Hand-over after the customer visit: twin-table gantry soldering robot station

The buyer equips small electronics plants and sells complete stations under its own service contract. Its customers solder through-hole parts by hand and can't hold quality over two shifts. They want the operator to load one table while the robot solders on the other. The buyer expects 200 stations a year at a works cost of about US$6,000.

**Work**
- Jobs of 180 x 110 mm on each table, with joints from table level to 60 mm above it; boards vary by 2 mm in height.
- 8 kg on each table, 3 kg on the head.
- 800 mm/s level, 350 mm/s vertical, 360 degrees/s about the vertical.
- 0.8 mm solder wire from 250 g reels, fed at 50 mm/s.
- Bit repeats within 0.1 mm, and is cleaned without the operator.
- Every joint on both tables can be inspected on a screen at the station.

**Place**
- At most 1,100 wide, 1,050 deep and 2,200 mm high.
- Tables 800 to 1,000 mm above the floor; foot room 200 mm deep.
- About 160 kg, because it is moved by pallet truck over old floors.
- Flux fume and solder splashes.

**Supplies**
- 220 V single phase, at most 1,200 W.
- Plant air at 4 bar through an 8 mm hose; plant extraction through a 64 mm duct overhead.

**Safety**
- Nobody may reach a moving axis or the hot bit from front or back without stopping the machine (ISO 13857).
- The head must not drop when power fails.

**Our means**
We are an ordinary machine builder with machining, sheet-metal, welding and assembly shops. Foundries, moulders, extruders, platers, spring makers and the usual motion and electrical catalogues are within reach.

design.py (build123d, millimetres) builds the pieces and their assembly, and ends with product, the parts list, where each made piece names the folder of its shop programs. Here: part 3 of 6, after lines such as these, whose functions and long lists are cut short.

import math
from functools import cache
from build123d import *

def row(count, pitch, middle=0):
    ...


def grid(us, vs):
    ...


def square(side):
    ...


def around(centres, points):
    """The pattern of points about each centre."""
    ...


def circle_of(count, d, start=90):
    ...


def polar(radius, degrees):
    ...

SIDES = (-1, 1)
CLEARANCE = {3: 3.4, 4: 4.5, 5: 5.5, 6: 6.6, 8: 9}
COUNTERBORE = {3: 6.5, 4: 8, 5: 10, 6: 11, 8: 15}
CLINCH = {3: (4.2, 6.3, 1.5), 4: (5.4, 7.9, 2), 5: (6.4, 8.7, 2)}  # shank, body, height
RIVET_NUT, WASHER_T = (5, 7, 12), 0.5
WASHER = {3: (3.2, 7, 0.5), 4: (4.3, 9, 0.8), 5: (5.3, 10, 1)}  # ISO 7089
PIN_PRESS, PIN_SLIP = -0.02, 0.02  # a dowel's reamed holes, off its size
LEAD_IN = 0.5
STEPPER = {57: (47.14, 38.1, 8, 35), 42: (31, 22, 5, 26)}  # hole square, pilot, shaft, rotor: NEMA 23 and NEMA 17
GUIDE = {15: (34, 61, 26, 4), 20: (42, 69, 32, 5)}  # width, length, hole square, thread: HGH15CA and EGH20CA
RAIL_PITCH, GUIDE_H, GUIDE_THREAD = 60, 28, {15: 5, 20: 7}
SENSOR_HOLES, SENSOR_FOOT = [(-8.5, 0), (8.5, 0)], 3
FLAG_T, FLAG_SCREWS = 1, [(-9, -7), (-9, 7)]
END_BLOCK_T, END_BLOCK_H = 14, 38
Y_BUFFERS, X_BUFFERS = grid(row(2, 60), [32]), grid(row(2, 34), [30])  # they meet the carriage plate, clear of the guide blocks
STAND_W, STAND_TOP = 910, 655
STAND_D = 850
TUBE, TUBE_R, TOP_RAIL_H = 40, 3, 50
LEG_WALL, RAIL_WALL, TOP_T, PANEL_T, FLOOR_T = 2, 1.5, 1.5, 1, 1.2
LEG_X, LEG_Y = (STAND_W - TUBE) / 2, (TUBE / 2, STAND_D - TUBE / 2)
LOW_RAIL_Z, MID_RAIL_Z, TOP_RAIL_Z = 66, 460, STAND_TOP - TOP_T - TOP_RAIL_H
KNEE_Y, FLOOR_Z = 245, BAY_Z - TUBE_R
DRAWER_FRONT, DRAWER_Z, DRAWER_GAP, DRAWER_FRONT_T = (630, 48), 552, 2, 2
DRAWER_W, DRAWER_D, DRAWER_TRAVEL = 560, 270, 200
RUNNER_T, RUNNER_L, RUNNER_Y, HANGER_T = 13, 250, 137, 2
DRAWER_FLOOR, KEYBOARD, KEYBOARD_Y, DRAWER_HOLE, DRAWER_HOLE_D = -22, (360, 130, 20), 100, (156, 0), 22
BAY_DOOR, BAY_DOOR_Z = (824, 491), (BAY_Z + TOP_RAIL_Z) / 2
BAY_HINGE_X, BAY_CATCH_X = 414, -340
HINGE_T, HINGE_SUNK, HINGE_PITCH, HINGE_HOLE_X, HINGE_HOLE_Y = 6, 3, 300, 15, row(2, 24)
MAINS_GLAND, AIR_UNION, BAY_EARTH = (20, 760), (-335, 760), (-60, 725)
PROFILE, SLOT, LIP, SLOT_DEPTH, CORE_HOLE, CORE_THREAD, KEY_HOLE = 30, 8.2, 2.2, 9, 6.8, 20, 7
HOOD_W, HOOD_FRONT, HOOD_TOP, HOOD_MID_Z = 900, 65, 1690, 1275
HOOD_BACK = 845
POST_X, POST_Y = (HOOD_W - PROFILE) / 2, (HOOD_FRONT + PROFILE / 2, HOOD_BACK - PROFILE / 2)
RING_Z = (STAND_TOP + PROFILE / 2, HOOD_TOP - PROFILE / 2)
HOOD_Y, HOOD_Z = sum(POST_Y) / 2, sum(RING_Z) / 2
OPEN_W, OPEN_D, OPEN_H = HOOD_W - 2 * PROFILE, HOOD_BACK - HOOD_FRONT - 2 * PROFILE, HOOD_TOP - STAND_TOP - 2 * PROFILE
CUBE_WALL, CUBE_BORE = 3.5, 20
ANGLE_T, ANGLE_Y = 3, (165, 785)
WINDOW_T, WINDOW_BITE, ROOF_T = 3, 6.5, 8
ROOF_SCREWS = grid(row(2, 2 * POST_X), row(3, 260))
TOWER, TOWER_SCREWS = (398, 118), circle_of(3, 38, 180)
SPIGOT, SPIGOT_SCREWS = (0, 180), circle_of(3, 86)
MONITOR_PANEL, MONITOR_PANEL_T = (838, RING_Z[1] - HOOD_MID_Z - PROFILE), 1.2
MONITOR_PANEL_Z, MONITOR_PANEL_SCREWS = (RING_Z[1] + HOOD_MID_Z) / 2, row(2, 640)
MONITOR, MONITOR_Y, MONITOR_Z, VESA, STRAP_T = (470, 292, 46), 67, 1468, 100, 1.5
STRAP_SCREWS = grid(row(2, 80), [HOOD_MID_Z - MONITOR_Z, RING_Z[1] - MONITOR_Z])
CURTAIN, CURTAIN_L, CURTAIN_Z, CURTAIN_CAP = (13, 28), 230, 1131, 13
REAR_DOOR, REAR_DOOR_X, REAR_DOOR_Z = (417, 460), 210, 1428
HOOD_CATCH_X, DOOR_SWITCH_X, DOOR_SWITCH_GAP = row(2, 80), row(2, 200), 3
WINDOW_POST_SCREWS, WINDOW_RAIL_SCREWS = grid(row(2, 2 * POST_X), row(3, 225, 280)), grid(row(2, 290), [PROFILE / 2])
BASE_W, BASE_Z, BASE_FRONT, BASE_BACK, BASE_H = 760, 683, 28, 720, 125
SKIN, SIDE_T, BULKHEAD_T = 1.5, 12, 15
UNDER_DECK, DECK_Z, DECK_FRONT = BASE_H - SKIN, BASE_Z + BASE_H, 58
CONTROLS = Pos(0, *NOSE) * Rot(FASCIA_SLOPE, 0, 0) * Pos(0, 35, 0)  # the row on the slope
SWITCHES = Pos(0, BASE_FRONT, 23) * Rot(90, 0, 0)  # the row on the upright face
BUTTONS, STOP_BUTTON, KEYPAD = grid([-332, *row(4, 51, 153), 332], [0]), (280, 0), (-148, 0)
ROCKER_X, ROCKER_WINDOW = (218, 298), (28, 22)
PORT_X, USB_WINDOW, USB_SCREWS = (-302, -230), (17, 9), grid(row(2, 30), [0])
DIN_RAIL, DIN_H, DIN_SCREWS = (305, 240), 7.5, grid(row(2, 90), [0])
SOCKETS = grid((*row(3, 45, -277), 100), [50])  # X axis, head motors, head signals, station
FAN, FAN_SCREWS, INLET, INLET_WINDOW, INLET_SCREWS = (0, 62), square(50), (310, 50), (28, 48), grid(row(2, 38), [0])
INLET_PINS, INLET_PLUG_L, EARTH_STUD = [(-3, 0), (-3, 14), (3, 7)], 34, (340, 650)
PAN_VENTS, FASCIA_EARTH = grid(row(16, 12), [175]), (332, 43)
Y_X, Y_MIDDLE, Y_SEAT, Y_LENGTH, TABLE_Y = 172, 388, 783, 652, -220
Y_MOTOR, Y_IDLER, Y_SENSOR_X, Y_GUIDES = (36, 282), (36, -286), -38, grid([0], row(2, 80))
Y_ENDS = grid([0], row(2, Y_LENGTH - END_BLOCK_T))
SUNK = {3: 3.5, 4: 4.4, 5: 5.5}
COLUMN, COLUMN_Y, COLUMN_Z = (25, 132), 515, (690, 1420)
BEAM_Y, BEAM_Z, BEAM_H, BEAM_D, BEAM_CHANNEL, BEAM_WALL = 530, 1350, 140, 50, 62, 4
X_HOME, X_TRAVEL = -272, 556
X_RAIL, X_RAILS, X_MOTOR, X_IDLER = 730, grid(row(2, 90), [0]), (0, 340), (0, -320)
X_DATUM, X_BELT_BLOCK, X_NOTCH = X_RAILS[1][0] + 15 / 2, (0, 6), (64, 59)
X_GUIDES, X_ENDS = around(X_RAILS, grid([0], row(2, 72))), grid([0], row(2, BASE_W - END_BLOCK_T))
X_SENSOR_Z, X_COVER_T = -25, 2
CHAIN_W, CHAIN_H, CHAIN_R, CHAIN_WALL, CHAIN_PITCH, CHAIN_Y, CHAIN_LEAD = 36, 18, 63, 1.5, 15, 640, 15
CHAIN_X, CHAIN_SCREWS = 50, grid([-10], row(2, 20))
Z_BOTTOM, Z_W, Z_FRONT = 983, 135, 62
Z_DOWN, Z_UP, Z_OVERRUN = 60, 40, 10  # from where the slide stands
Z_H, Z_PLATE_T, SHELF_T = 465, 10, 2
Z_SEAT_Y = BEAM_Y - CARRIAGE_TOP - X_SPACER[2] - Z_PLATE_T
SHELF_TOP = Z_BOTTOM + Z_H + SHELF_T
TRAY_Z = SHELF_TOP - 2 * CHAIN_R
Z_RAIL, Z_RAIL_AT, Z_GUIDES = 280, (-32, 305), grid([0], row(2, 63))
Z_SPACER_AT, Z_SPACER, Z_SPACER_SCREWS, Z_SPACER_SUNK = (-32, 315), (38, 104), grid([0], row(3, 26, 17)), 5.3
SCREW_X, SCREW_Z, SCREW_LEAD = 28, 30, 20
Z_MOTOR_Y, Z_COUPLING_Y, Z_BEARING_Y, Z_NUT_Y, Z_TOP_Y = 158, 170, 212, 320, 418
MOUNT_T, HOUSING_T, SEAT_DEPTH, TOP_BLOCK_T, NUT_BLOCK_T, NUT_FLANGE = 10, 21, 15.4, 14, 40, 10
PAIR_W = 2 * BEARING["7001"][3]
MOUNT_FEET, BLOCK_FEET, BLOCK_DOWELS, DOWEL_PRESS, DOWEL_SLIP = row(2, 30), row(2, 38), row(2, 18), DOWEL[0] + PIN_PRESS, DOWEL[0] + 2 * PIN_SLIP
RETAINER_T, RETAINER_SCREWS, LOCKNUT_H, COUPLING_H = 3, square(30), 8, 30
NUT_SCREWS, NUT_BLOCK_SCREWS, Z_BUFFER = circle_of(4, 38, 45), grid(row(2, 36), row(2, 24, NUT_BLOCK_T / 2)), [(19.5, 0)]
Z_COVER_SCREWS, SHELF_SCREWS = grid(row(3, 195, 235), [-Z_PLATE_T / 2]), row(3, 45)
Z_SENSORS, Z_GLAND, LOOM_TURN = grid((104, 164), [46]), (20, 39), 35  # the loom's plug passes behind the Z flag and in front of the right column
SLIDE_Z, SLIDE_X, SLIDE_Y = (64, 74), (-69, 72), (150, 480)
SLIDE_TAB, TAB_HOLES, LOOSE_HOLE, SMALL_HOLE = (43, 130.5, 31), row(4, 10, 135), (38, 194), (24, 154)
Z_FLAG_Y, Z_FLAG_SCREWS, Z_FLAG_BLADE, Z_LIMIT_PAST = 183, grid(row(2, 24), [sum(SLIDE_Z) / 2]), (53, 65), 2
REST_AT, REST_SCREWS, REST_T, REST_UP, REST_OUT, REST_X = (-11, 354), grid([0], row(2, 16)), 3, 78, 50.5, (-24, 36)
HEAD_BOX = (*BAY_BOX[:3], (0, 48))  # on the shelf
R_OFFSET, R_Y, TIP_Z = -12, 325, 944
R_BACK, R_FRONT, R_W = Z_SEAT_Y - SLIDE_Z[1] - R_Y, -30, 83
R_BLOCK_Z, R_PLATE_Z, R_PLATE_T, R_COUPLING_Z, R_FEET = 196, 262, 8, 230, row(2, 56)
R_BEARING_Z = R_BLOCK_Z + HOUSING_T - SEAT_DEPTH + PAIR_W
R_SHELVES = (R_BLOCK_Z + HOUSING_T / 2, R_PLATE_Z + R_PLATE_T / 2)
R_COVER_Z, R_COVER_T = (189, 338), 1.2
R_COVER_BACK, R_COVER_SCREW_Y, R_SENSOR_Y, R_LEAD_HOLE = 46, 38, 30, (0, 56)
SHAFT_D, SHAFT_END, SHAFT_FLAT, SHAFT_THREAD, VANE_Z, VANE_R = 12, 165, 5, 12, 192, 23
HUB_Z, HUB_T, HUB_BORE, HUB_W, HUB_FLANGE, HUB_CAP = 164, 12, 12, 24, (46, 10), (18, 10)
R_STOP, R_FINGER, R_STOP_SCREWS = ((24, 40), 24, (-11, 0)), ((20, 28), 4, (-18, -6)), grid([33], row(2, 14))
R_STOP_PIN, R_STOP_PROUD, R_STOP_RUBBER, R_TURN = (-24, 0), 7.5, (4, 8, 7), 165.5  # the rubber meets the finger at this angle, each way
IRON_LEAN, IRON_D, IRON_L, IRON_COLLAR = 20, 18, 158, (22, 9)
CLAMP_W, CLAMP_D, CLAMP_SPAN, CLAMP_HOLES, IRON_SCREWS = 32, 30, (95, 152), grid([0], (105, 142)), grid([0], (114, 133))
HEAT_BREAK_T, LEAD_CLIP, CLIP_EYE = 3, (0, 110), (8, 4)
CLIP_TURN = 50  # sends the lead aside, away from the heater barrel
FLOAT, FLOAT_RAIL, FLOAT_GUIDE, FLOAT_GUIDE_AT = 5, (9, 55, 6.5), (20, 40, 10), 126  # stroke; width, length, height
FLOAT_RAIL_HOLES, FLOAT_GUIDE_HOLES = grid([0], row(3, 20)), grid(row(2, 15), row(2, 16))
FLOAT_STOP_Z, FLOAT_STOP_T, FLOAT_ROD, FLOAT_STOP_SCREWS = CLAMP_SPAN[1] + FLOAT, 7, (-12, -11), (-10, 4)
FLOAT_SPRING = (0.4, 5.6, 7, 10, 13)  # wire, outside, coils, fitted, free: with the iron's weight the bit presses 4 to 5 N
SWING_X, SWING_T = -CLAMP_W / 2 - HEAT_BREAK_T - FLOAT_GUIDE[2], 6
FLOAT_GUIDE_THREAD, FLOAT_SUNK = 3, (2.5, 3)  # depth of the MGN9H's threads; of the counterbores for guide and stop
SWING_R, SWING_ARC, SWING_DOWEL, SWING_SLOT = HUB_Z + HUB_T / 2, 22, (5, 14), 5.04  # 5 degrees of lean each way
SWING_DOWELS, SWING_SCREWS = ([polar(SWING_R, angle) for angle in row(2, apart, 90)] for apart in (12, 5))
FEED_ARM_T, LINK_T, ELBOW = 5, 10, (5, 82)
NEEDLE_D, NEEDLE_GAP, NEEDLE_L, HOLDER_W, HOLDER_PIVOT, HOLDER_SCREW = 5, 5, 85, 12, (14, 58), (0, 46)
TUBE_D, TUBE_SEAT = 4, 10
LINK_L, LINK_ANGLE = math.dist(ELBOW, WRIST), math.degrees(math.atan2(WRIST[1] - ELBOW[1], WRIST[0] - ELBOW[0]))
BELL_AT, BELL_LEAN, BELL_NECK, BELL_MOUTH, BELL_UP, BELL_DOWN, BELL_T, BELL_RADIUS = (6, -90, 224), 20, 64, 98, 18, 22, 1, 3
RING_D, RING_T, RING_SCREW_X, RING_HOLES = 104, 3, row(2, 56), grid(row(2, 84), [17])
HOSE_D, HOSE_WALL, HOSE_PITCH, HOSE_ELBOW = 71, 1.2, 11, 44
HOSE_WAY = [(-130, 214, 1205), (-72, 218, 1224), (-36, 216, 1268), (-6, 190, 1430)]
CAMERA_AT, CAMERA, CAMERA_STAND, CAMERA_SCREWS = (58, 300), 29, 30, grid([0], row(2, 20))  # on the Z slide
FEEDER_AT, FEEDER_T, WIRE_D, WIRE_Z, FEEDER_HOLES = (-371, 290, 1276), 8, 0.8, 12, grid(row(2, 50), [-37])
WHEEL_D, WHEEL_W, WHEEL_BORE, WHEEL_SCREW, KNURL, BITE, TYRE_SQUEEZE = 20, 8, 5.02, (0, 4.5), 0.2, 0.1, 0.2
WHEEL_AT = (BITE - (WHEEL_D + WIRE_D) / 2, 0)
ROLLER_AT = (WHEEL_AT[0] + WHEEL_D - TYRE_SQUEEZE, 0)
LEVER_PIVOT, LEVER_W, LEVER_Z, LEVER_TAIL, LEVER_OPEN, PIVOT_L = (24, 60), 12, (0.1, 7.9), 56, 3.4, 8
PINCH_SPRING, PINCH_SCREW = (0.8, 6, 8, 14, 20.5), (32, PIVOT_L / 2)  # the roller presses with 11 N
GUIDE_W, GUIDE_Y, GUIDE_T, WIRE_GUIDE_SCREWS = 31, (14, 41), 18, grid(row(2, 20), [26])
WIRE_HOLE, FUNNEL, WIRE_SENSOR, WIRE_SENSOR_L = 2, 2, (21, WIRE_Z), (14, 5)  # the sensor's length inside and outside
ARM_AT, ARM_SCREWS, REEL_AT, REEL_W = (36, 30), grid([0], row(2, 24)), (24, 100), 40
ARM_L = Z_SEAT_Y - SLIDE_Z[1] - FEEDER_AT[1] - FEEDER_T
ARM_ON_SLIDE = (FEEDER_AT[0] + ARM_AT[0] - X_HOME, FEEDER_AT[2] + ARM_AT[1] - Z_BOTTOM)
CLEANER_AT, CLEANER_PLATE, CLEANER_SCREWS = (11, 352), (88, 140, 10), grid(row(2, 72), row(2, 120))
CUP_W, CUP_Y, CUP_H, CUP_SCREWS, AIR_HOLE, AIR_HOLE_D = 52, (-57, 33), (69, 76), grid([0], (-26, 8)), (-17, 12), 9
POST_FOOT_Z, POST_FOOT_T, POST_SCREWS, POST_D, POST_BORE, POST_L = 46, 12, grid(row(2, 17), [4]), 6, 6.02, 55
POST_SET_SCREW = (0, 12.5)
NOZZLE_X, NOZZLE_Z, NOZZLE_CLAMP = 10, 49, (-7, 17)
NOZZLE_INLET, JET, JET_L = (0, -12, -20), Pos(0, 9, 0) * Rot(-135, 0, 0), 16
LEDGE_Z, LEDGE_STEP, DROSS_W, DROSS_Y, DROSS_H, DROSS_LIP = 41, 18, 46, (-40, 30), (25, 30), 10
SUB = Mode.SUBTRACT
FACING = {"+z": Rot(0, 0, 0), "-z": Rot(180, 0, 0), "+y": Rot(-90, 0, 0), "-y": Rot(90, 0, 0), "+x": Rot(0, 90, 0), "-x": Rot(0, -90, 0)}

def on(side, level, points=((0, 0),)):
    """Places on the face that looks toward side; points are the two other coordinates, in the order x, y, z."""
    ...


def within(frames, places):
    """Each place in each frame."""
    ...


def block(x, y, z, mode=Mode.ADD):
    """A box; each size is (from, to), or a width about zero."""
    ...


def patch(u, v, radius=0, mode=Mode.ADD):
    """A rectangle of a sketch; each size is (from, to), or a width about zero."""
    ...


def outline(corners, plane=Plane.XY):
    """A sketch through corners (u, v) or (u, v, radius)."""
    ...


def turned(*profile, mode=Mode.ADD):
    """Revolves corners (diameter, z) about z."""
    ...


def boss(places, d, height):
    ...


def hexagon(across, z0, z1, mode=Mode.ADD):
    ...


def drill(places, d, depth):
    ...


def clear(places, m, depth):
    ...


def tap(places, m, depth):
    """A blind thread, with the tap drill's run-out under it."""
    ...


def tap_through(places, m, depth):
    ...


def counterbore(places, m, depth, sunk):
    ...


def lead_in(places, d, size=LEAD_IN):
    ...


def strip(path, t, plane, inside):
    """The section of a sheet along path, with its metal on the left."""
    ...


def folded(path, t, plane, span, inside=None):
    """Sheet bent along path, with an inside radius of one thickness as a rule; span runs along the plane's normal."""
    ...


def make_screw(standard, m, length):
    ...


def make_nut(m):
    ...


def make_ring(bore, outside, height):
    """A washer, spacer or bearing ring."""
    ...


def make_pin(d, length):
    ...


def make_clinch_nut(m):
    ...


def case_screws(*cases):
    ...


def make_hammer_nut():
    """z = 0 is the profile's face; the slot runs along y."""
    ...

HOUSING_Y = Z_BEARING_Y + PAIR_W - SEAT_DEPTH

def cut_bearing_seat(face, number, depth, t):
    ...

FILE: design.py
def make_retainer():
    """Clamps the outer rings of a bearing pair"""
    with BuildPart() as retainer:
        with BuildSketch():
            patch(40, 40, 5)
            Circle(11.5, mode=SUB)
        extrude(amount=-RETAINER_T)
        clear(on("+z", 0, RETAINER_SCREWS), 3, RETAINER_T)
    return retainer.part


def make_locknut():
    with BuildPart() as nut:
        turned((12, 0), (16.5, 0), (16.5, -1.5), (21, -1.5), (21, -LOCKNUT_H), (12, -LOCKNUT_H))
        block(19, 19, 2 * LOCKNUT_H, Mode.INTERSECT)
    return nut.part


COUPLING_SCREWS = grid([0], row(2, 18, COUPLING_H / 2))


def make_coupling(motor_shaft):
    """The motor's shaft enters at z = 0, the driven 8 mm shaft from above."""
    with BuildPart() as coupling:
        turned((motor_shaft, 0), (25, 0), (25, 12), (19, 12), (19, 18), (25, 18), (25, COUPLING_H), (8, COUPLING_H), (8, 16), (9, 15), (motor_shaft, 14.5))
        tap_through(on("+x", 12.5, COUPLING_SCREWS), 4, 12.5)
    return coupling.part


def make_ball_screw():
    """z = 0 is the lower face of its bearing pair; the ball track is left off"""
    top = Z_TOP_Y - Z_BEARING_Y
    with BuildPart() as screw:
        turned((0, -26), (8, -26), (8, -10), (12, -10), (12, PAIR_W), (16, PAIR_W), (16, top), (10.01, top), (10.01, top + 9), (9, top + 9.5), (0, top + 9.5))
        block((3.5, 8), 8, (-26, -12), SUB)  # a flat for the coupling's set screw
    return screw.part


def make_ball_nut():
    with BuildPart() as nut:
        turned((16.1, -NUT_FLANGE), (48, -NUT_FLANGE), (48, 0), (27.96, 0), (27.96, 45), (16.1, 45))
        block(50, 40, 100, Mode.INTERSECT)
        clear(on("+z", 0, NUT_SCREWS), 5, NUT_FLANGE)
    return nut.part


def make_nut_block():
    top = SLIDE_Z[0] - SCREW_Z
    with BuildPart() as part:
        extrude(outline([(-25, -21, 3), (25, -21, 3), (25, top), (-25, top)]), NUT_BLOCK_T)
        drill(on("-z", 0), 28.2, NUT_BLOCK_T)
        lead_in(on("-z", 0), 28.2)
        tap(on("-z", 0, NUT_SCREWS), 5, 12)
        tap(on("+y", top, NUT_BLOCK_SCREWS), 5, 12)
    return part.part


def make_z_spacer():
    """Reaches from the guide blocks through the cover to the slide"""
    height = SLIDE_Z[0] - GUIDE_H
    with BuildPart() as spacer:
        block(*Z_SPACER, (0, height))
        counterbore(on("+z", height, around(Z_GUIDES, square(GUIDE[15][2]))), 4, height, Z_SPACER_SUNK)
        tap(on("+z", height, Z_SPACER_SCREWS), 5, 12)
    return spacer.part


def make_z_cover():
    half, below, above = Z_W / 2 + SKIN, Z_DOWN + Z_OVERRUN + 2, Z_UP + Z_OVERRUN + 2
    with BuildPart() as cover:
        folded([(half, -Z_PLATE_T), (half, Z_FRONT), (-half, Z_FRONT), (-half, -Z_PLATE_T)], SKIN, Plane.XZ, (0.5 - Z_H, -3 * SKIN))
        folded([(20, Z_FRONT), (0, Z_FRONT), (0, 1)], SKIN, Plane.YZ, Z_W - 4 * SKIN)
        with BuildSketch(Plane.XY.offset(Z_FRONT)):  # the slide covers both windows over its whole stroke
            with Locations(Z_SPACER_AT):
                patch(Z_SPACER[0] + 4, (-Z_SPACER[1] / 2 - below, Z_SPACER[1] / 2 + above), 2)
            with Locations((SCREW_X, Z_NUT_Y)):
                patch(54, (-below, NUT_BLOCK_T + above), 2)
        extrude(amount=-SKIN, mode=SUB)
        drill(on("+x", half, Z_COVER_SCREWS), 3.8, 2 * half)
        drill(on("+x", half, around(Z_SENSORS, SENSOR_HOLES)), CLINCH[3][0], SKIN)
        drill(on("+x", half, [Z_GLAND]), 19.3, SKIN)
    return cover.part


SHELF_CHAIN_NUTS = around([(CHAIN_X, CHAIN_Y - Z_SEAT_Y)], CHAIN_SCREWS)
SHELF_FLAG_NUTS = [(v, BEAM_Y - X_SENSOR_Z - Z_SEAT_Y - u) for u, v in FLAG_SCREWS]


def make_head_shelf():
    """Lid of the Z unit; it carries the junction box and the chain's moving end"""
    with BuildPart() as shelf:
        with BuildSketch():
            patch(Z_W + 2 * SKIN, (-Z_FRONT, CHAIN_Y - Z_SEAT_Y + 20), 3)
        extrude(amount=-SHELF_T)
        clear(on("+z", 0, grid(SHELF_SCREWS, [Z_PLATE_T / 2])), 4, SHELF_T)
        drill(on("+z", 0, case_screws(HEAD_BOX)), CLINCH[4][0], SHELF_T)
        drill(on("+z", 0, SHELF_CHAIN_NUTS + SHELF_FLAG_NUTS), CLINCH[3][0], SHELF_T)
    return shelf.part


SLIDE_SCREWS = around([Z_SPACER_AT], Z_SPACER_SCREWS) + around([(SCREW_X, Z_NUT_Y)], NUT_BLOCK_SCREWS)
HEAD_SCREWS = [(R_OFFSET + x, TIP_Z + z - Z_BOTTOM) for z in R_SHELVES for x in R_FEET] + around([ARM_ON_SLIDE], ARM_SCREWS)

def make_z_slide():
    """Carries the head; its perforated tab takes further tools."""
    t = SLIDE_Z[1] - SLIDE_Z[0]
    x, y, width = SLIDE_TAB
    (left, right), (low, high) = SLIDE_X, SLIDE_Y
    with BuildPart() as slide:
        extrude(outline([(left, low, 2), (x - width / 2, low, 6), (x - width / 2, y), (x + width / 2, y), (x + width / 2, low, 6), (right, low, 2), (right, high, 2), (left, high, 2)]), t)
        boss(on("+z", 0, [(x, y)]), width, t)
        tap_through(on("+z", t, grid([x], TAB_HOLES) + around([REST_AT], REST_SCREWS)), 4, t)
        tap_through(on("+z", t, [SMALL_HOLE]), 3, t)
        clear(on("+z", t, SLIDE_SCREWS + [LOOSE_HOLE]), 5, t)
        counterbore(on("-z", 0, HEAD_SCREWS), 4, t, SUNK[4])
        counterbore(on("-z", 0, around([CAMERA_AT], CAMERA_SCREWS)), 3, t, SUNK[3])
        tap(on("+x", right, [(Z_FLAG_Y + v, t / 2) for v, _ in Z_FLAG_SCREWS]), 3, 8)
    return slide.part


def make_cable_rest():
    """The head's cables are tied to it, so that the Z stroke doesn't pull at their plugs"""
    with BuildPart() as rest:
        folded([(-16, 0), (REST_UP, 0), (REST_UP, REST_OUT - REST_T), (REST_UP + 26, REST_OUT - REST_T)], REST_T, Plane.YZ, 30)
        block(REST_X, (REST_UP + 10, REST_UP + 26), (REST_OUT - REST_T, REST_OUT))
        clear(on("-z", 0, REST_SCREWS), 4, REST_T)
    return rest.part


def make_z_flag():
    """Its blade darkens both sensors; it leaves the lower one at the top of the stroke, and the upper one just past its bottom."""
    (home, _), (limit, _) = Z_SENSORS
    with BuildPart() as flag:
        with BuildSketch(Plane.YZ):
            patch(42, (Z_FLAG_BLADE[0], SLIDE_Z[1]), 1)
            patch((home - Z_UP - Z_FLAG_Y, limit + Z_DOWN + Z_LIMIT_PAST - Z_FLAG_Y), Z_FLAG_BLADE, 1)
        extrude(amount=FLAG_T)
        clear(on("-x", 0, Z_FLAG_SCREWS), 3, FLAG_T)
    return flag.part


# ======== Head


def head_shelf(t):
    """A plate round the R axis, screwed to the slide and to the R cover."""
    extrude(outline([(-R_W / 2, R_FRONT, 3), (R_W / 2, R_FRONT, 3), (R_W / 2, R_BACK), (-R_W / 2, R_BACK)]), t)
    tap(on("+y", R_BACK, grid(R_FEET, [t / 2])), 4, 12)
    tap(on("+x", R_W / 2, [(R_COVER_SCREW_Y, t / 2)]) + on("-x", -R_W / 2, [(R_COVER_SCREW_Y, t / 2)]), 3, 7)
    drill(on("+z", t, [R_LEAD_HOLE]), 11, t)


def make_r_bearing_block():
    with BuildPart() as part:
        head_shelf(HOUSING_T)
        cut_bearing_seat(on("+z", HOUSING_T), "7001", SEAT_DEPTH, HOUSING_T)
        tap(on("+z", HOUSING_T, RETAINER_SCREWS), 3, 8)
        tap(on("-z", 0, around([(0, R_SENSOR_Y)], SENSOR_HOLES)), 3, 8)
        tap(on("-z", 0, R_STOP_SCREWS), 4, 12)
    return part.part


def cut_motor_seat(face, t):
    """Pilot and sunk screws of a NEMA 17 motor on the far side of a plate."""
    holes, pilot, _, _ = STEPPER[42]
    drill(face, pilot + 0.1, t)
    counterbore(within(face, on("+z", 0, square(holes))), 3, t, SUNK[3])


def make_r_motor_plate():
    with BuildPart() as plate:
        head_shelf(R_PLATE_T)
        cut_motor_seat(on("-z", 0), R_PLATE_T)
        tap(on("-y", R_FRONT, [(BELL_AT[0] + x, R_PLATE_T / 2) for x in RING_SCREW_X]), 4, 8)
    return plate.part


def make_r_shaft():
    """z = 0 is the point of the bit; a flat drives vane and hub, and a screw in the end draws both against the collar."""
    d, collar, seat, top = SHAFT_D - 0.03, VANE_Z + FLAG_T, R_BEARING_Z - PAIR_W, R_BEARING_Z + 26
    with BuildPart() as shaft:
        turned((0, SHAFT_END), (d - 1, SHAFT_END), (d, SHAFT_END + LEAD_IN), (d, collar), (16, collar), (16, seat), (SHAFT_D, seat), (SHAFT_D, R_BEARING_Z + 9),
               (SHAFT_D - 2, R_BEARING_Z + 10), (7.99, R_BEARING_Z + 10), (7.99, top - LEAD_IN), (7, top), (0, top))
        block((SHAFT_FLAT, SHAFT_D), SHAFT_D, (SHAFT_END, collar), SUB)
        tap(on("-z", SHAFT_END), 5, SHAFT_THREAD)
    return shaft.part


def make_r_vane():
    """A half disc: its edge is home, and the sensor tells on which side of home the tool stands"""
    with BuildPart() as vane:
        with BuildSketch():
            Circle(VANE_R)
            patch((-VANE_R, 0), 2 * VANE_R, mode=SUB)
            Circle(11)
        extrude(amount=FLAG_T)
        with BuildSketch():
            Circle(SHAFT_D / 2 + 0.1)
            patch((SHAFT_FLAT + 0.1, SHAFT_D), SHAFT_D, mode=SUB)
        extrude(amount=FLAG_T, mode=SUB)
    return vane.part


def make_r_sleeve():
    """Holds the vane against the shaft's collar."""
    return make_ring(SHAFT_D + 0.2, 16, VANE_Z - HUB_Z - HUB_T)


def make_r_cover():
    half, front = R_W / 2 + R_COVER_T, R_FRONT - R_COVER_T
    heights = [z - R_COVER_Z[0] for z in R_SHELVES]
    with BuildPart() as cover:
        folded([(-half, R_COVER_BACK), (-half, front), (half, front), (half, R_COVER_BACK)], R_COVER_T, Plane.XY, (0, R_COVER_Z[1] - R_COVER_Z[0]))
        drill(on("+x", half, grid([R_COVER_SCREW_Y], heights)), 3.8, 2 * half)
        drill(on("-y", front, [(BELL_AT[0] + x, heights[1]) for x in RING_SCREW_X]), 4.8, R_COVER_T)
    return cover.part


def make_r_stop():
    """Its finger meets the pin in the hub at both ends of the turn"""
    with BuildPart() as stop:
        block(*R_STOP)
        block(*R_FINGER)
        counterbore(on("-z", R_STOP[2][0], R_STOP_SCREWS), 4, -R_STOP[2][0], SUNK[4])
    return stop.part


def make_tool_hub():
    width, t = HUB_FLANGE
    half = [(SWING_X, width / 2), (SWING_X + t, width / 2, 2), (SWING_X + t, HUB_W / 2, 3), (CLAMP_W / 2, HUB_W / 2, 4)]
    with BuildPart() as hub:
        extrude(outline(half + [(x, -y, *rest) for x, y, *rest in half[::-1]]), HUB_T)
        drill(on("+z", HUB_T), HUB_BORE, HUB_T)
        lead_in(on("+z", HUB_T), HUB_BORE)
        drill(on("+z", HUB_T, [R_STOP_PIN]), DOWEL_PRESS, HUB_T)
        tap_through(on("+x", CLAMP_W / 2, [(0, HUB_T / 2)]), 5, CLAMP_W / 2)
        with Locations((0, 0, -HUB_Z)):
            tap(on("-x", SWING_X, SWING_SCREWS), 4, 12)
            drill(on("-x", SWING_X, SWING_DOWELS), SWING_DOWEL[0] + PIN_PRESS, t)
    return hub.part


def make_hub_cap():
    """Under the hub, which cannot leave the shaft past it."""
    return make_ring(CLEARANCE[5], *HUB_CAP)


def by_iron(across, along):
    """y and z of a point that is given across and along the leaning iron."""
    return tuple((Rot(-IRON_LEAN, 0, 0) * Pos(0, across, along)).position)[1:]


FLOAT_SCREWS = around([(0, FLOAT_GUIDE_AT)], FLOAT_GUIDE_HOLES), grid(FLOAT_STOP_SCREWS, [FLOAT_STOP_Z + FLOAT_STOP_T / 2])


def make_swing_plate():
    """Its slot is an arc about the point of the bit and fits the hub's two dowels, so the point stays within 0.2 of the R axis at any lean.
    Its back edge tapers, to pass the Z cover at the greatest lean."""
    low, high = CLAMP_SPAN[0], FLOAT_STOP_Z + FLOAT_STOP_T + 4
    half, top, front = CLAMP_D / 2, HUB_Z + HUB_T + 4, -40
    corners = [(front, top - 22), (by_iron(-half, low)[0], top - 22), by_iron(-half, low), by_iron(half, low), by_iron(FLOAT_GUIDE[0] / 2, high), (-front, top), (front, top)]
    with BuildPart() as plate:
        extrude(outline([(*corner, 8 if k == 1 else 3) for k, corner in enumerate(corners)], Plane.YZ), -SWING_T)
        with BuildSketch(Plane.YZ):
            with BuildLine(mode=Mode.PRIVATE):
                way = CenterArc((0, 0), SWING_R, 90 - SWING_ARC / 2, SWING_ARC)
            SlotArc(way, SWING_SLOT)
        extrude(amount=-SWING_T, mode=SUB)
        for holes, sunk in zip(FLOAT_SCREWS, FLOAT_SUNK):
            counterbore(on("-x", -SWING_T, [by_iron(*hole) for hole in holes]), 3, SWING_T, sunk)
    return plate.part


def float_rail_section(play=0.0):
    half, height = FLOAT_RAIL[0] / 2 + play, FLOAT_RAIL[2] + play
    flank = [(half, 0), (half, 3.5), (half - 1, 4.5), (half, 5.5), (half, height)]
    return outline(flank + [(-x, z) for x, z in flank[::-1]], Plane.XZ)


def make_float_rail():
    _, length, height = FLOAT_RAIL
    with BuildPart() as rail:
        extrude(float_rail_section(), length / 2, both=True)
        clear(on("+z", height, FLOAT_RAIL_HOLES), 3, height)
        drill(on("+z", height, FLOAT_RAIL_HOLES), 6, SUNK[3])
    return rail.part


def make_float_guide():
    width, length, height = FLOAT_GUIDE
    with BuildPart() as guide:
        block(width, length - 10, (2, height))
        block(width - 0.6, length, (2.2, height - 0.4))  # end caps with wipers
        extrude(float_rail_section(0.04), length, both=True, mode=SUB)
        tap_through(on("+z", height, FLOAT_GUIDE_HOLES), 3, FLOAT_GUIDE_THREAD)
    return guide.part


def make_float_stop():
    """The spring's seat: the clamp hangs from it by a shoulder screw, and meets it at the top of the float"""
    foot, right, front, back = SWING_X + 8, FLOAT_ROD[0] + 5, FLOAT_ROD[1] - 5, FLOAT_ROD[1] + 3
    with BuildPart() as stop:
        extrude(outline([(SWING_X, front), (right, front, 4), (right, back, 4), (foot, 10, 2), (SWING_X, 10)]), FLOAT_STOP_T)
        drill(on("-z", 0, [FLOAT_ROD]), 4.5, FLOAT_STOP_T)
        drill(on("-z", 0, [FLOAT_ROD]), COUNTERBORE[3], FLOAT_SPRING[3] - FLOAT)
        tap(on("-x", SWING_X, grid(FLOAT_STOP_SCREWS, [FLOAT_STOP_T / 2])), 3, 7)
    return stop.part


CLAMP_RAIL_HOLES = around([(0, sum(CLAMP_SPAN) / 2)], FLOAT_RAIL_HOLES)


def make_heat_break():
    with BuildPart() as part:
        block((-CLAMP_W / 2 - HEAT_BREAK_T, -CLAMP_W / 2), CLAMP_D, CLAMP_SPAN)
        clear(on("+x", -CLAMP_W / 2, CLAMP_RAIL_HOLES), 3, HEAT_BREAK_T)
    return part.part


def make_iron_clamp():
    low, high = CLAMP_SPAN
    with BuildPart() as clamp:
        with BuildSketch(Plane.XY.offset(low)):
            patch(CLAMP_W, CLAMP_D, 2)
        extrude(amount=high - low)
        drill(on("+z", high), IRON_D + 0.2, high - low)
        lead_in(on("-z", low), IRON_D + 0.2)
        tap_through(on("+x", CLAMP_W / 2, CLAMP_HOLES), 4, CLAMP_W / 2)
        tap_through(on("-x", -CLAMP_W / 2, CLAMP_RAIL_HOLES) + on("+y", CLAMP_D / 2, [LEAD_CLIP]), 3, CLAMP_D / 2)
        tap(on("+z", high, [FLOAT_ROD]), 3, 8)
        tap_through(on("-y", -CLAMP_D / 2, IRON_SCREWS), 4, CLAMP_D / 2)
    return clamp.part


def make_iron():
    """Handle, heater barrel and the sleeve nut that holds the bit; its collar stops under the clamp."""
    (d, height), seat = IRON_COLLAR, CLAMP_SPAN[0]
    with BuildPart() as iron:
        turned((0, 21), (17, 21), (20, 23), (20, 33), (13, 36), (13, seat - height), (d, seat - height), (d, seat), (IRON_D, seat), (IRON_D, IRON_L - 4), (10, IRON_L), (0, IRON_L))
        boss(on("-x", 1 - d / 2, [(0, seat - height / 2 - 1)]), 6, 5)  # the screw that holds the barrel
    return iron.part


def make_lead_clip():
    """A P-clip for the iron's lead, which runs along y"""
    with BuildPart() as clip:
        block((-4, 8), 9, (0, 2))
        boss(on("+y", -4.5, [CLIP_EYE]), 8, 9)
        drill(on("+y", 4.5, [CLIP_EYE]), 6, 9)
        clear(on("+z", 2), 3, 2)
    return clip.part


def make_bit():
    with BuildPart() as bit:
        turned((0, 0), (1.6, 0), (8, 14), (8, 21), (0, 21))
    return bit.part


def make_feed_arm():
    with BuildPart() as arm:
        low, high = (by_iron(*hole) for hole in CLAMP_HOLES)
        with BuildSketch(Plane.YZ):
            for end in (high, ELBOW):
                SlotCenterPoint(((low[0] + end[0]) / 2, (low[1] + end[1]) / 2), end, 13)
        extrude(amount=FEED_ARM_T)
        clear(on("-x", 0, [low, high, ELBOW]), 4, FEED_ARM_T)
    return arm.part


def make_feed_link():
    with BuildPart() as link:
        with BuildSketch(Plane.YZ):
            SlotCenterPoint((LINK_L / 2, 0), (0, 0), 10)
        extrude(amount=-LINK_T)
        tap_through(on("+x", 0), 4, LINK_T)
        clear(on("+x", 0, [(LINK_L, 0)]), 4, LINK_T)
    return link.part


def make_needle_holder():
    low, high = HOLDER_SCREW[1] - 6, HOLDER_PIVOT[1] + 6
    with BuildPart() as holder:
        with BuildSketch(Plane.YZ):
            patch((-6, HOLDER_PIVOT[0] + 6), (low, high), 2)
        extrude(amount=HOLDER_W / 2, both=True)
        drill(on("+z", high), NEEDLE_D + 0.1, high - low)
        tap_through(on("+x", HOLDER_W / 2, [HOLDER_PIVOT, HOLDER_SCREW]), 4, HOLDER_W)
    return holder.part


def make_needle():
    """The feed tube is pushed into the collet in its head."""
    seat = NEEDLE_L - TUBE_SEAT
    with BuildPart() as needle:
        turned((1, NEEDLE_GAP), (1.8, NEEDLE_GAP), (1.8, 32), (NEEDLE_D, 36), (NEEDLE_D, 72), (8, 72), (8, NEEDLE_L - 2), (6, NEEDLE_L - 2), (6, NEEDLE_L - 1), (8, NEEDLE_L - 1),
               (8, NEEDLE_L), (TUBE_D, NEEDLE_L), (TUBE_D, seat), (2, seat), (1, seat - 2))
    return needle.part


@cache
def make_thumb_screw(length):
    with BuildPart() as screw:
        turned((0, -length), (3.2, -length), (4, 0.4 - length), (4, 0), (8, 0), (8, 9), (7, 10), (0, 10))
        drill(on("+z", 10, circle_of(12, 8.4)), 1, 6)
    return screw.part


BELL_PROFILE = [(BELL_MOUTH / 2, -BELL_DOWN), (BELL_NECK / 2, -5), (BELL_NECK / 2, BELL_UP), (BELL_NECK / 2 - 7, BELL_UP)]


def make_bell():
    with BuildPart() as bell:
        revolve(strip(BELL_PROFILE, BELL_T, Plane.XZ, BELL_RADIUS), Axis.Z)
    return bell.part


def make_bell_ring():
    """Holds the bell at its lean, from the front of the R cover."""
    back = R_FRONT - R_COVER_T - BELL_AT[1]
    screws = R_PLATE_Z + R_PLATE_T / 2 - BELL_AT[2]
    with BuildPart() as ring:
        folded([(0, 0), (back, back * math.tan(math.radians(BELL_LEAN))), (back, screws + 8)], RING_T, Plane.YZ, RING_D)
        with Locations(Rot(BELL_LEAN, 0, 0)):
            boss(on("+z", 0), RING_D, RING_T)
            drill(on("+z", RING_T), BELL_NECK + 0.2, RING_T)
            clear(on("+z", RING_T, RING_HOLES), 3, RING_T)
        clear(on("+y", back, grid(RING_SCREW_X, [screws])), 4, RING_T)
    return ring.part


HEAD = Pos(X_HOME + R_OFFSET, R_Y, TIP_Z)
BELL = HEAD * Pos(*BELL_AT) * Rot(BELL_LEAN, 0, 0)


def make_hose():
    """Coated fabric on a wire coil, from the bell's neck to the roof spigot; the coil is drawn as rings"""
    def seen(*point):
        return (BELL.inverse() * Pos(*point)).position

    cuff, end = seen(*SPIGOT, HOOD_TOP - 28), seen(*SPIGOT, HOOD_TOP - 4)
    with BuildLine():
        elbow = ThreePointArc(*[(HOSE_ELBOW - polar(HOSE_ELBOW, a)[0], 0, BELL_UP + 1 + polar(HOSE_ELBOW, a)[1]) for a in (0, 52, 104)])
        sweep_up = Spline(elbow @ 1, *[seen(*point) for point in HOSE_WAY], cuff, tangents=(elbow % 1, (end - cuff).normalized()), tangent_scalars=(1, 1))
    root = BELL_NECK + 2 * HOSE_WALL
    rings = [(Vector(0, 0, RING_T + 2), Vector(0, 0, 1), root)]
    for path in (elbow, sweep_up):
        count = 2 * round(path.length / HOSE_PITCH)
        rings += [(path @ (k / count), path % (k / count), HOSE_D if k % 2 else root) for k in range(count)]
    rings += [(cuff, end - cuff, root), (end, end - cuff, root)]
    skins = [Solid.make_loft([Wire.make_circle(d / 2 - wall, Plane(at, Vector(0, 1, 0).cross(along), along)) for at, along, d in rings], ruled=True) for wall in (0, HOSE_WALL)]
    outer, inner = (skin.faces().filter_by(GeomType.PLANE).sort_by(Axis.Z) for skin in skins)
    rims = [Face(a.outer_wire(), [b.outer_wire()]) for a, b in zip(outer, inner)]
    with BuildPart() as hose:
        add(Solid(Shell([face for skin in skins for face in skin.faces().filter_by(GeomType.PLANE, reverse=True)] + rims)), clean=False)
    return hose.part


def make_hose_clip():
    bore = BELL_NECK + 2 * HOSE_WALL
    with BuildPart() as clip:
        turned((bore, -4.5), (bore + 1.6, -4.5), (bore + 1.6, 4.5), (bore, 4.5))
        boss(on("+x", -9, [(-bore / 2 - 4.3, 0)]), 8, 18)
    return clip.part


def make_camera_block():
    with BuildPart() as part:
        block(20, 30, (0, CAMERA_STAND))
        clear(on("-z", 0, CAMERA_SCREWS), 3, CAMERA_STAND)
    return part.part


def make_camera():
    """With C-mount lens and ring light; it looks along -y"""
    axis = [(0, CAMERA / 2)]
    with BuildPart() as camera:
        block(CAMERA, 42, (0, CAMERA))
        boss(on("-y", -21, axis), 28, 40)
        boss(on("-y", -61, axis), 48, 16)
        drill(on("-y", -77, axis), 24, 16)
        tap_through(on("-z", 0, CAMERA_SCREWS), 3, 6)
    return camera.part


def make_feeder_arm():
    with BuildPart() as arm:
        block(12, 40, (-ARM_L, 0))
        tap(on("+z", 0, ARM_SCREWS) + on("-z", -ARM_L, ARM_SCREWS), 4, 12)
    return arm.part


def make_feeder_plate():
    right = ARM_AT[0] + 6
    with BuildPart() as plate:
        extrude(outline([(-31, -43, 2), (30, -43, 2), (30, -4, 8), (right, 8, 2), (right, REEL_AT[1] + 14, 6), (8, REEL_AT[1] + 14, 6), (-31, 45, 6)]), -FEEDER_T)
        cut_motor_seat(on("+z", 0, [WHEEL_AT]), FEEDER_T)
        tap_through(on("+z", 0, [(x, side * y) for x, y in WIRE_GUIDE_SCREWS for side in SIDES] + FEEDER_HOLES + [LEVER_PIVOT]), 3, FEEDER_T)
        clear(on("+z", 0, around([ARM_AT], ARM_SCREWS) + [REEL_AT]), 4, FEEDER_T)
    return plate.part


def make_feed_wheel():
    """Its knurled rim bites into the wire; the knurl is left off"""
    low, high = row(2, WHEEL_W, WIRE_Z)
    with BuildPart() as wheel:
        turned((WHEEL_BORE, 1), (14, 1), (15, 1.5), (15, low), (WHEEL_D, low), (WHEEL_D, high), (WHEEL_BORE, high))
        tap_through(on("+x", 7.5, [WHEEL_SCREW]), 3, 7.5)
    return wheel.part


def make_pinch_lever():
    """Carries the roller; a spring under a pressure screw closes it, and a finger under its tail opens it"""
    (x, y), half, (low, high) = LEVER_PIVOT, LEVER_W / 2, LEVER_Z
    nose = ROLLER_AT[0] - half
    corners = [(nose, -half, 5), (LEVER_TAIL, -half, 3), (LEVER_TAIL, 2, 3), (x + half, 2, 4), (x + half, y + half, 5), (x - half, y + half, 5), (x - half, half, 4), (nose, half, 5)]
    with BuildPart() as lever:
        extrude(outline(corners, Plane.XY.offset(low)), high - low)
        drill(on("+z", high, [LEVER_PIVOT]), DOWEL_SLIP, high)
        tap_through(on("+z", high, [ROLLER_AT]), 5, high)
        drill(on("+x", x + half, [PINCH_SCREW]), 4.2, LEVER_W)
    return lever.part


def make_roller_stud():
    with BuildPart() as stud:
        turned((0, -7), (5, -7), (5, 0), (10, 0), (10, 1), (8, 1), (8, 7.2), (10, 7.2), (10, 10), (0, 10))
        hexagon(4, 7, 10, SUB)
    return stud.part


def make_wire_guide():
    """One leads the wire to the wheels and holds the pressure screw; the other catches it in its funnel, past the sensor into the feed tube."""
    mouth = on("-y", GUIDE_Y[0], [(0, WIRE_Z)])
    with BuildPart() as guide:
        with BuildSketch():
            patch(GUIDE_W, GUIDE_Y, 2)
        extrude(amount=GUIDE_T)
        clear(on("+z", GUIDE_T, WIRE_GUIDE_SCREWS), 3, GUIDE_T)
        tap(on("+y", GUIDE_Y[1], [(0, WIRE_Z)]), 6, 8)
        drill(mouth, WIRE_HOLE, GUIDE_Y[1] - GUIDE_Y[0])
        lead_in(mouth, WIRE_HOLE, FUNNEL)
        tap(on("+x", GUIDE_W / 2, [PINCH_SCREW]), 3, 10)
        tap_through(on("-x", -GUIDE_W / 2, [WIRE_SENSOR]), 4, GUIDE_W)
    return guide.part


def make_wire_sensor():
    inside, outside = WIRE_SENSOR_L
    with BuildPart() as sensor:
        boss(on("+z", -inside), 4, inside + outside)
        hexagon(6, 0, 2)
    return sensor.part


def make_tube_fitting():
    with BuildPart() as fitting:
        hexagon(10, 0, 10)
        boss(on("-z", 0), 6, 6)
        drill(on("+z", 10), 2, 16)
    return fitting.part


def make_reel_axle():
    """Stays on the feeder plate; the reel slides on from the front"""
    length = REEL_W + 1
    with BuildPart() as axle:
        turned((0, 0), (18.6, 0), (19.6, LEAD_IN), (19.6, length - 1), (17.6, length), (0, length))
        tap(on("-z", 0) + on("+z", length), 4, 10)
    return axle.part


def make_reel_knob():
    with BuildPart() as knob:
        turned((0, -8), (4, -8), (4, 0), (30, 0), (30, 7), (28, 8), (0, 8))
        drill(on("+z", 8, circle_of(12, 32)), 4, 6)
    return knob.part


def make_reel():
    with BuildPart() as reel:
        turned((20, 0), (56, 0), (56, 2), (47, 2), (47, REEL_W - 2), (56, REEL_W - 2), (56, REEL_W), (20, REEL_W))
    return reel.part


# ======== Tip cleaner


def make_cleaner_plate():
    width, depth, t = CLEANER_PLATE
    with BuildPart() as plate:
        block(width, depth, (-t, 0))
        counterbore(on("+z", 0, CLEANER_SCREWS), 4, t, SUNK[4])
        tap_through(on("+z", 0, CUP_SCREWS), 4, t)
    return plate.part


def make_cleaner_cup():
    """Front, floor and back of the box that catches the solder blown off the bit."""
    with BuildPart() as cup:
        folded([(CUP_Y[0], CUP_H[0]), (CUP_Y[0], 0), (CUP_Y[1], 0), (CUP_Y[1], CUP_H[1])], SKIN, Plane.YZ, CUP_W)
        clear(on("-z", 0, CUP_SCREWS), 4, SKIN)
        drill(on("-y", CUP_Y[0], [AIR_HOLE]), AIR_HOLE_D, CUP_Y[1] - CUP_Y[0])
        drill(on("-y", CUP_Y[0], around([(0, POST_FOOT_Z)], POST_SCREWS)), CLINCH[3][0], SKIN)
    return cup.part


def make_cleaner_side():
    with BuildPart() as side:
        extrude(outline([(CUP_Y[0], CUP_H[0]), (CUP_Y[0], 0, 2 * SKIN), (CUP_Y[1], 0, 2 * SKIN), (CUP_Y[1], CUP_H[1])], Plane.YZ), SKIN / 2, both=True)
    return side.part


def make_cleaner_ledge():
    """Carries the dross tray above the air tube; its step keeps the tray behind the nozzle"""
    step = DROSS_Y[0] - 0.5
    with BuildPart() as ledge:
        folded([(CUP_Y[1] - 2, 0), (step, 0), (step, LEDGE_STEP), (CUP_Y[0] + 2, LEDGE_STEP)], SKIN, Plane.YZ, CUP_W)
        drill(on("+z", 0, CUP_SCREWS), 10, SKIN)
    return ledge.part


def make_dross_tray():
    """Front, floor and back; it lifts out by the lip at its back to be emptied."""
    (front, back), (low, high) = DROSS_Y, DROSS_H
    with BuildPart() as part:
        folded([(front, low), (front, 0), (back, 0), (back, high), (back - DROSS_LIP, high)], PANEL_T, Plane.YZ, DROSS_W)
    return part.part


def make_dross_side():
    """Welded on along its whole seam, so that the corners are shut."""
    (front, back), (low, high) = DROSS_Y, DROSS_H
    with BuildPart() as side:
        extrude(outline([(front, low), (front, 0, 2 * PANEL_T), (back, 0, 2 * PANEL_T), (back, high, 2 * PANEL_T), (back - DROSS_LIP, high)], Plane.YZ), PANEL_T / 2, both=True)
    return side.part


def make_post_foot():
    half = [(12.5, 0), (12.5, 8), (5, 8, 3), (5, 17)]
    with BuildPart() as foot:
        extrude(outline(half + [(-x, *rest) for x, *rest in half[::-1]], Plane.XZ), POST_FOOT_T / 2, both=True)
        clear(on("-y", -POST_FOOT_T / 2, POST_SCREWS), 3, POST_FOOT_T)
        drill(on("+z", 17), POST_BORE, 17)
        lead_in(on("+z", 17), POST_BORE)
        tap_through(on("-y", -POST_FOOT_T / 2, [POST_SET_SCREW]), 3, POST_FOOT_T / 2)
    return foot.part


def make_nozzle_clamp():
    with BuildPart() as clamp:
        with BuildSketch(Plane.XZ):
            patch(NOZZLE_CLAMP, (-7, 5), 2)
            SlotCenterPoint((NOZZLE_X, 5), (NOZZLE_X, 0), 6.2, mode=SUB)  # the bent pipe is laid in from above
        extrude(amount=5, both=True)
        drill(on("+z", 5), POST_D + 0.1, 12)
        tap_through(on("-x", NOZZLE_CLAMP[0]) + on("+x", NOZZLE_CLAMP[1]), 3, 6.5)
    return clamp.part


def make_air_nozzle():
    """A blow pipe along y, bent down at the bit and into the tray, with a push-in elbow under it."""
    x, y, z = NOZZLE_INLET
    with BuildPart() as nozzle:
        boss(on("-y", -5), 11, 14)
        boss(on("+y", -5), 6, 16)
        boss([JET], 3, JET_L)
        boss(on("-z", 0, [(x, y)]), 9, -z)
        drill(on("+y", 10), 2, 22)
        drill([JET * Pos(0, 0, JET_L)], 1.5, JET_L)
        drill(on("-z", z, [(x, y)]), 2.5, 1.5 - z)
    return nozzle.part


# ======== Where things stand

FRONT, BACK, OVER, ABOUT, QUARTER = FACING["-y"], FACING["+y"], FACING["-z"], Rot(0, 0, 180), Rot(0, 0, 90)
HANDS = {-1: ABOUT, 1: Rot(0, 0, 0)}
OUT = {-1: "-", 1: "+"}

DRAWER = Pos(0, TUBE_R, DRAWER_Z)
RUNNERS = [DRAWER * Pos(s * DRAWER_W / 2, RUNNER_Y) * HANDS[s] for s in SIDES]
BAY = Pos(0, STAND_D, BAY_DOOR_Z) * BACK
PULLS = [DRAWER * FRONT, BAY * Pos(BAY_CATCH_X, 0) * QUARTER]
REAR_DOORS = [Pos(s * REAR_DOOR_X, HOOD_BACK, REAR_DOOR_Z) * BACK * HANDS[s] for s in SIDES]
HINGES = within([BAY * Pos(BAY_HINGE_X, 0), *within(REAR_DOORS, Pos(OPEN_W / 2 - REAR_DOOR_X, 0))], on("+z", 0, grid([0], row(2, HINGE_PITCH))))
HOOD_CATCHES, DOOR_SWITCHES = (on("-y", HOOD_BACK - PROFILE, grid(xs, RING_Z[1:])) for xs in (HOOD_CATCH_X, DOOR_SWITCH_X))
CATCHES = [Pos(BAY_CATCH_X, STAND_D - TUBE, TOP_RAIL_Z + PROFILE / 2) * FRONT, *HOOD_CATCHES]
KEYBOARD_AT, DRAWER_GROMMET = DRAWER * Pos(0, KEYBOARD_Y, DRAWER_FLOOR + PANEL_T), DRAWER * on("+y", DRAWER_D, [DRAWER_HOLE])[0]
FEET = on("+z", 0, grid(row(2, 2 * LEG_X), LEG_Y))
MAINS_PLUG = Pos(MAINS_GLAND[0], STAND_D - 40, 11) * BACK

CORNERS = [(sx, sy, sz, sx * POST_X, POST_Y[sy > 0], RING_Z[sz > 0]) for sz in SIDES for sx in SIDES for sy in SIDES]
CUBES = [Location(Plane((x, y, z), (sx, 0, 0) if sx * sy * sz > 0 else (0, sy, 0), (0, 0, sz))) for sx, sy, sz, x, y, z in CORNERS]
CUBE_FACES = {axis: [Pos(*c[3:]) * on(OUT[c[k]] + axis, c[k] * PROFILE / 2)[0] for c in CORNERS] for k, axis in enumerate("xyz")}
IN_CUBE = Pos(0, 0, CUBE_WALL - PROFILE)
ANGLES = [Pos(s * OPEN_W / 2, y, STAND_TOP) * HANDS[s] for s in SIDES for y in ANGLE_Y]
ANGLE_BACKS, ANGLE_FEET = within(ANGLES, on("-x", 0, [(0, PROFILE / 2)])), within(ANGLES, Pos(-PROFILE / 2, 0))
PANEL = Pos(0, HOOD_FRONT, MONITOR_PANEL_Z) * FRONT
PANEL_SEATS = within(PANEL, [at for s in SIDES for at in on(OUT[-s] + "y", s * MONITOR_PANEL[1] / 2, grid(MONITOR_PANEL_SCREWS, [-PROFILE / 2]))])
SCREEN = Pos(0, MONITOR_Y, MONITOR_Z) * FRONT
STRAP_SEATS = on("+y", HOOD_FRONT + PROFILE, around([(0, MONITOR_Z)], STRAP_SCREWS))
CURTAINS = [on(OUT[-s] + "x", s * OPEN_W / 2, [(POST_Y[0], CURTAIN_Z)])[0] for s in SIDES]
CURTAIN_ENDS = within(CURTAINS, on("+z", 0, grid(row(2, CURTAIN_L + CURTAIN_CAP), [0])))
REAR_WINDOW = Pos(0, HOOD_BACK, STAND_TOP)
WINDOW_POST_SEATS, WINDOW_RAIL_SEATS = (within(REAR_WINDOW, on("+y", 0, points)) for points in (WINDOW_POST_SCREWS, WINDOW_RAIL_SCREWS))
ROOF_SEATS = on("+z", HOOD_TOP, around([(0, HOOD_Y)], ROOF_SCREWS))

ROOF_BOLTS = around([TOWER], TOWER_SCREWS) + around([SPIGOT], SPIGOT_SCREWS)
TOWER_FOOT = Pos(*TOWER, HOOD_TOP + ROOF_T)
LAMPS = [TOWER_FOOT * Pos(0, 0, z) for z in row(3, 49, 192)]

BASE = Pos(0, 0, BASE_Z)
PAN, BACK_WALL = BASE * Pos(0, 0, SKIN), BASE * Pos(0, BASE_BACK, 0)
KEYPAD_AT, STOP_AT = BASE * CONTROLS * Pos(*KEYPAD), BASE * CONTROLS * Pos(*STOP_BUTTON)
BUTTON_SEATS = within(BASE * CONTROLS, on("+z", 0, BUTTONS))
ROCKERS, PORTS = (within(BASE * SWITCHES, on("+z", 0, grid(xs, [0]))) for xs in (ROCKER_X, PORT_X))
FAN_AT, INLET_AT, *SOCKET_SEATS = within(BACK_WALL, on("+y", 0, [FAN, INLET, *SOCKETS]))
BEHIND = Pos(0, 0, -SKIN) * OVER
ON_DIN = PAN * Pos(*DIN_RAIL, DIN_H)
EARTH_POINTS = [Pos(*BAY_EARTH, FLOOR_Z), PAN * Pos(*EARTH_STUD), PAN * Pos(*FASCIA_EARTH)]

Y_SLIDES = [Pos(s * Y_X, Y_MIDDLE, Y_SEAT) for s in SIDES]
X_SLIDE = Location(Plane((0, BEAM_Y, BEAM_Z), (0, 0, -1), (0, -1, 0)))
TABLES, X_CARRIAGE = within(Y_SLIDES, Pos(0, TABLE_Y)), X_SLIDE * Pos(0, X_HOME)
Y_BLOCKS, X_BLOCKS = within(TABLES, on("+z", 0, Y_GUIDES)), within(X_CARRIAGE, on("+z", 0, X_GUIDES))
Y_END_BLOCKS, X_END_BLOCKS = (within(slides, [Pos(*end) * HANDS[s] for s, end in zip(SIDES, ends)]) for slides, ends in ((Y_SLIDES, Y_ENDS), (X_SLIDE, X_ENDS)))
BUFFERS = [seat for blocks, points in ((Y_END_BLOCKS, Y_BUFFERS), (X_END_BLOCKS, X_BUFFERS)) for seat in within(blocks, on("-y", -END_BLOCK_T / 2, points))]
MOTORS = [*within(Y_SLIDES, Pos(*Y_MOTOR)), X_SLIDE * Pos(*X_MOTOR)]
IDLERS = [*within(Y_SLIDES, Pos(*Y_IDLER)), X_SLIDE * Pos(*X_IDLER)]
BELT_BLOCKS = [*within(TABLES, Pos(Y_MOTOR[0], 0)), X_CARRIAGE * Pos(*X_BELT_BLOCK)]
HOMES = [*within(TABLES, Pos(Y_SENSOR_X, 0)), Pos(X_HOME, BEAM_Y - X_SENSOR_Z, BEAM_Z + BEAM_H / 2) * Rot(0, 0, -90)]
CHAIN = Pos(CHAIN_X, CHAIN_Y, TRAY_Z)
COLUMN_FACES = [Pos(s * (BASE_W / 2 + COLUMN[0]), COLUMN_Y) * HANDS[s] for s in SIDES]

Z_UNIT = Pos(X_HOME, Z_SEAT_Y, Z_BOTTOM) * FRONT
SHELF = Pos(X_HOME, Z_SEAT_Y, SHELF_TOP)
Z_BLOCKS = within(Z_UNIT * Pos(*Z_SPACER_AT), on("+z", 0, Z_GUIDES))
Z_SIDE, CABLE_REST = Z_W / 2 + SKIN, Z_UNIT * Pos(*REST_AT, SLIDE_Z[1])
LOOM_PLUG = Z_UNIT * on("+x", Z_SIDE, [Z_GLAND])[0] * Rot(0, 0, LOOM_TURN)
Z_HOMES = within(within(Z_UNIT, on("+x", Z_SIDE, Z_SENSORS)), QUARTER)
Z_MOTOR_AT, Z_COUPLING, Z_PAIR, Z_HOUSING, Z_NUT, Z_TOP = (Z_UNIT * Pos(SCREW_X, y, SCREW_Z) * BACK * ABOUT for y in (Z_MOTOR_Y, Z_COUPLING_Y, Z_BEARING_Y, HOUSING_Y, Z_NUT_Y, Z_TOP_Y))
R_MOTOR_AT, R_COUPLING, R_PAIR = (HEAD * Pos(0, 0, z) * OVER for z in (R_PLATE_Z + R_PLATE_T, R_COUPLING_Z + COUPLING_H, R_BEARING_Z))
PAIRS, R_HOME = [Z_PAIR, R_PAIR], HEAD * Pos(0, R_SENSOR_Y, R_BLOCK_Z) * OVER
IRON = HEAD * Rot(-IRON_LEAN, 0, 0)
FLOAT_RAIL_AT, FLOAT_GUIDE_SEAT = (IRON * on("-x", -CLAMP_W / 2 - HEAT_BREAK_T, [(0, z)])[0] * QUARTER for z in (sum(CLAMP_SPAN) / 2, FLOAT_GUIDE_AT))
FLOAT_SEAT, CLIP_SEAT, HUB_END = IRON * Pos(*FLOAT_ROD, CLAMP_SPAN[1]), IRON * on("+y", CLAMP_D / 2, [LEAD_CLIP])[0] * Rot(0, 0, CLIP_TURN), HEAD * on("-z", HUB_Z)[0]
SWING_SEATS = within(HEAD, on("-x", SWING_X - SWING_T, SWING_SCREWS))
FEEDER = Pos(*FEEDER_AT) * FRONT
FEED_WHEEL, ROLLER, REEL, WIRE_GUIDES = FEEDER * Pos(*WHEEL_AT), FEEDER * Pos(*ROLLER_AT), FEEDER * Pos(*REEL_AT), [FEEDER, FEEDER * ABOUT]
LEVER, PINCH_SEAT = FEEDER * Pos(*LEVER_PIVOT), FEEDER * on("+x", LEVER_PIVOT[0] + LEVER_W / 2, [PINCH_SCREW])[0]
WIRE_EYE = WIRE_GUIDES[1] * on("-x", -GUIDE_W / 2, [WIRE_SENSOR])[0]
CLEANER = Pos(*CLEANER_AT, DECK_Z + CLEANER_PLATE[2])
POST_FOOT = CLEANER * Pos(0, CUP_Y[0] - POST_FOOT_T / 2, POST_FOOT_Z)
NOZZLE = POST_FOOT * Pos(0, 0, NOZZLE_Z)
BLOW_PIPE = NOZZLE * Pos(NOZZLE_X, 0)

# Bodies; where a line names several, its copies are shared out among them in consecutive runs
BELT_AXES = ("Y1", "Y2", "X")
CARRIAGES, ROTORS, IDLER_WHEELS = (tuple(f"{axis} {what}" for axis in BELT_AXES) for what in ("carriage", "rotor", "idler"))
ON_Y, ON_X, ON_Z = CARRIAGES[:2], CARRIAGES[2], "Z slide"
DOORS = ("bay door", "left door", "right door")
COPIES, STANDARD = {}, {}


def put(name, piece, places, bodies="frame", standard=None):
    """The copies of a piece; their names, places and bodies are kept for the product."""
    places, bodies = [places] if isinstance(places, Location) else places, (bodies,) if isinstance(bodies, str) else bodies
    COPIES[name] = [(f"{name}-{k + 1}", place, bodies[k * len(bodies) // len(places)]) for k, place in enumerate(places)]
    if standard:
        STANDARD[name] = {"bought": standard, "finish": "zinc steel"}
    return [place * piece for place in places]


def screws(standard):
    return lambda name, m, length, *where: put(name, make_screw(standard, m, length), *where, standard=f"{standard} M{m}x{length}")


caps, buttons, set_screws = screws("ISO4762"), screws("ISO7380"), screws("ISO4026")


def nuts(name, m, *where):
    return put(name, make_nut(m), *where, standard=f"ISO4032 M{m}")


def clinch_nuts(name, m, *where):
    return put(name, make_clinch_nut(m), *where, standard=f"CLINCH M{m}")


def washers(name, m, *where):
    return put(name, make_ring(*WASHER[m]), *where, standard=f"ISO7089 M{m}")


def dowels(name, size, *where):
    return put(name, make_pin(*size), *where, standard="ISO2338 {}x{}".format(*size))


def wave_washers(name, *where):
    return put(name, make_ring(4.3, 9, WASHER_T), *where, standard="DIN137 M4")


def hammer_nuts(name, seats, slot):
    """Turned so that they lie across a slot that runs along the axis given."""
    return put(name, make_hammer_nut(), [seat if seat.y_axis.is_parallel(slot) else seat * QUARTER for seat in seats])


def up(places, z):
    return within(places, Pos(0, 0, z))


def names(name, k=0, of=1):
    """The names of a piece's copies, or of the k-th of so many equal shares."""
    count = len(COPIES[name]) // of
    return [copy for copy, _, _ in COPIES[name][k * count:(k + 1) * count]]


def place_of(copy):
    name, _, number = copy.rpartition("-")
    return COPIES[name][int(number) - 1][1]


def point(place, *local):
    return [round(v, 3) for v in (place * Pos(*local) if local else place).position]
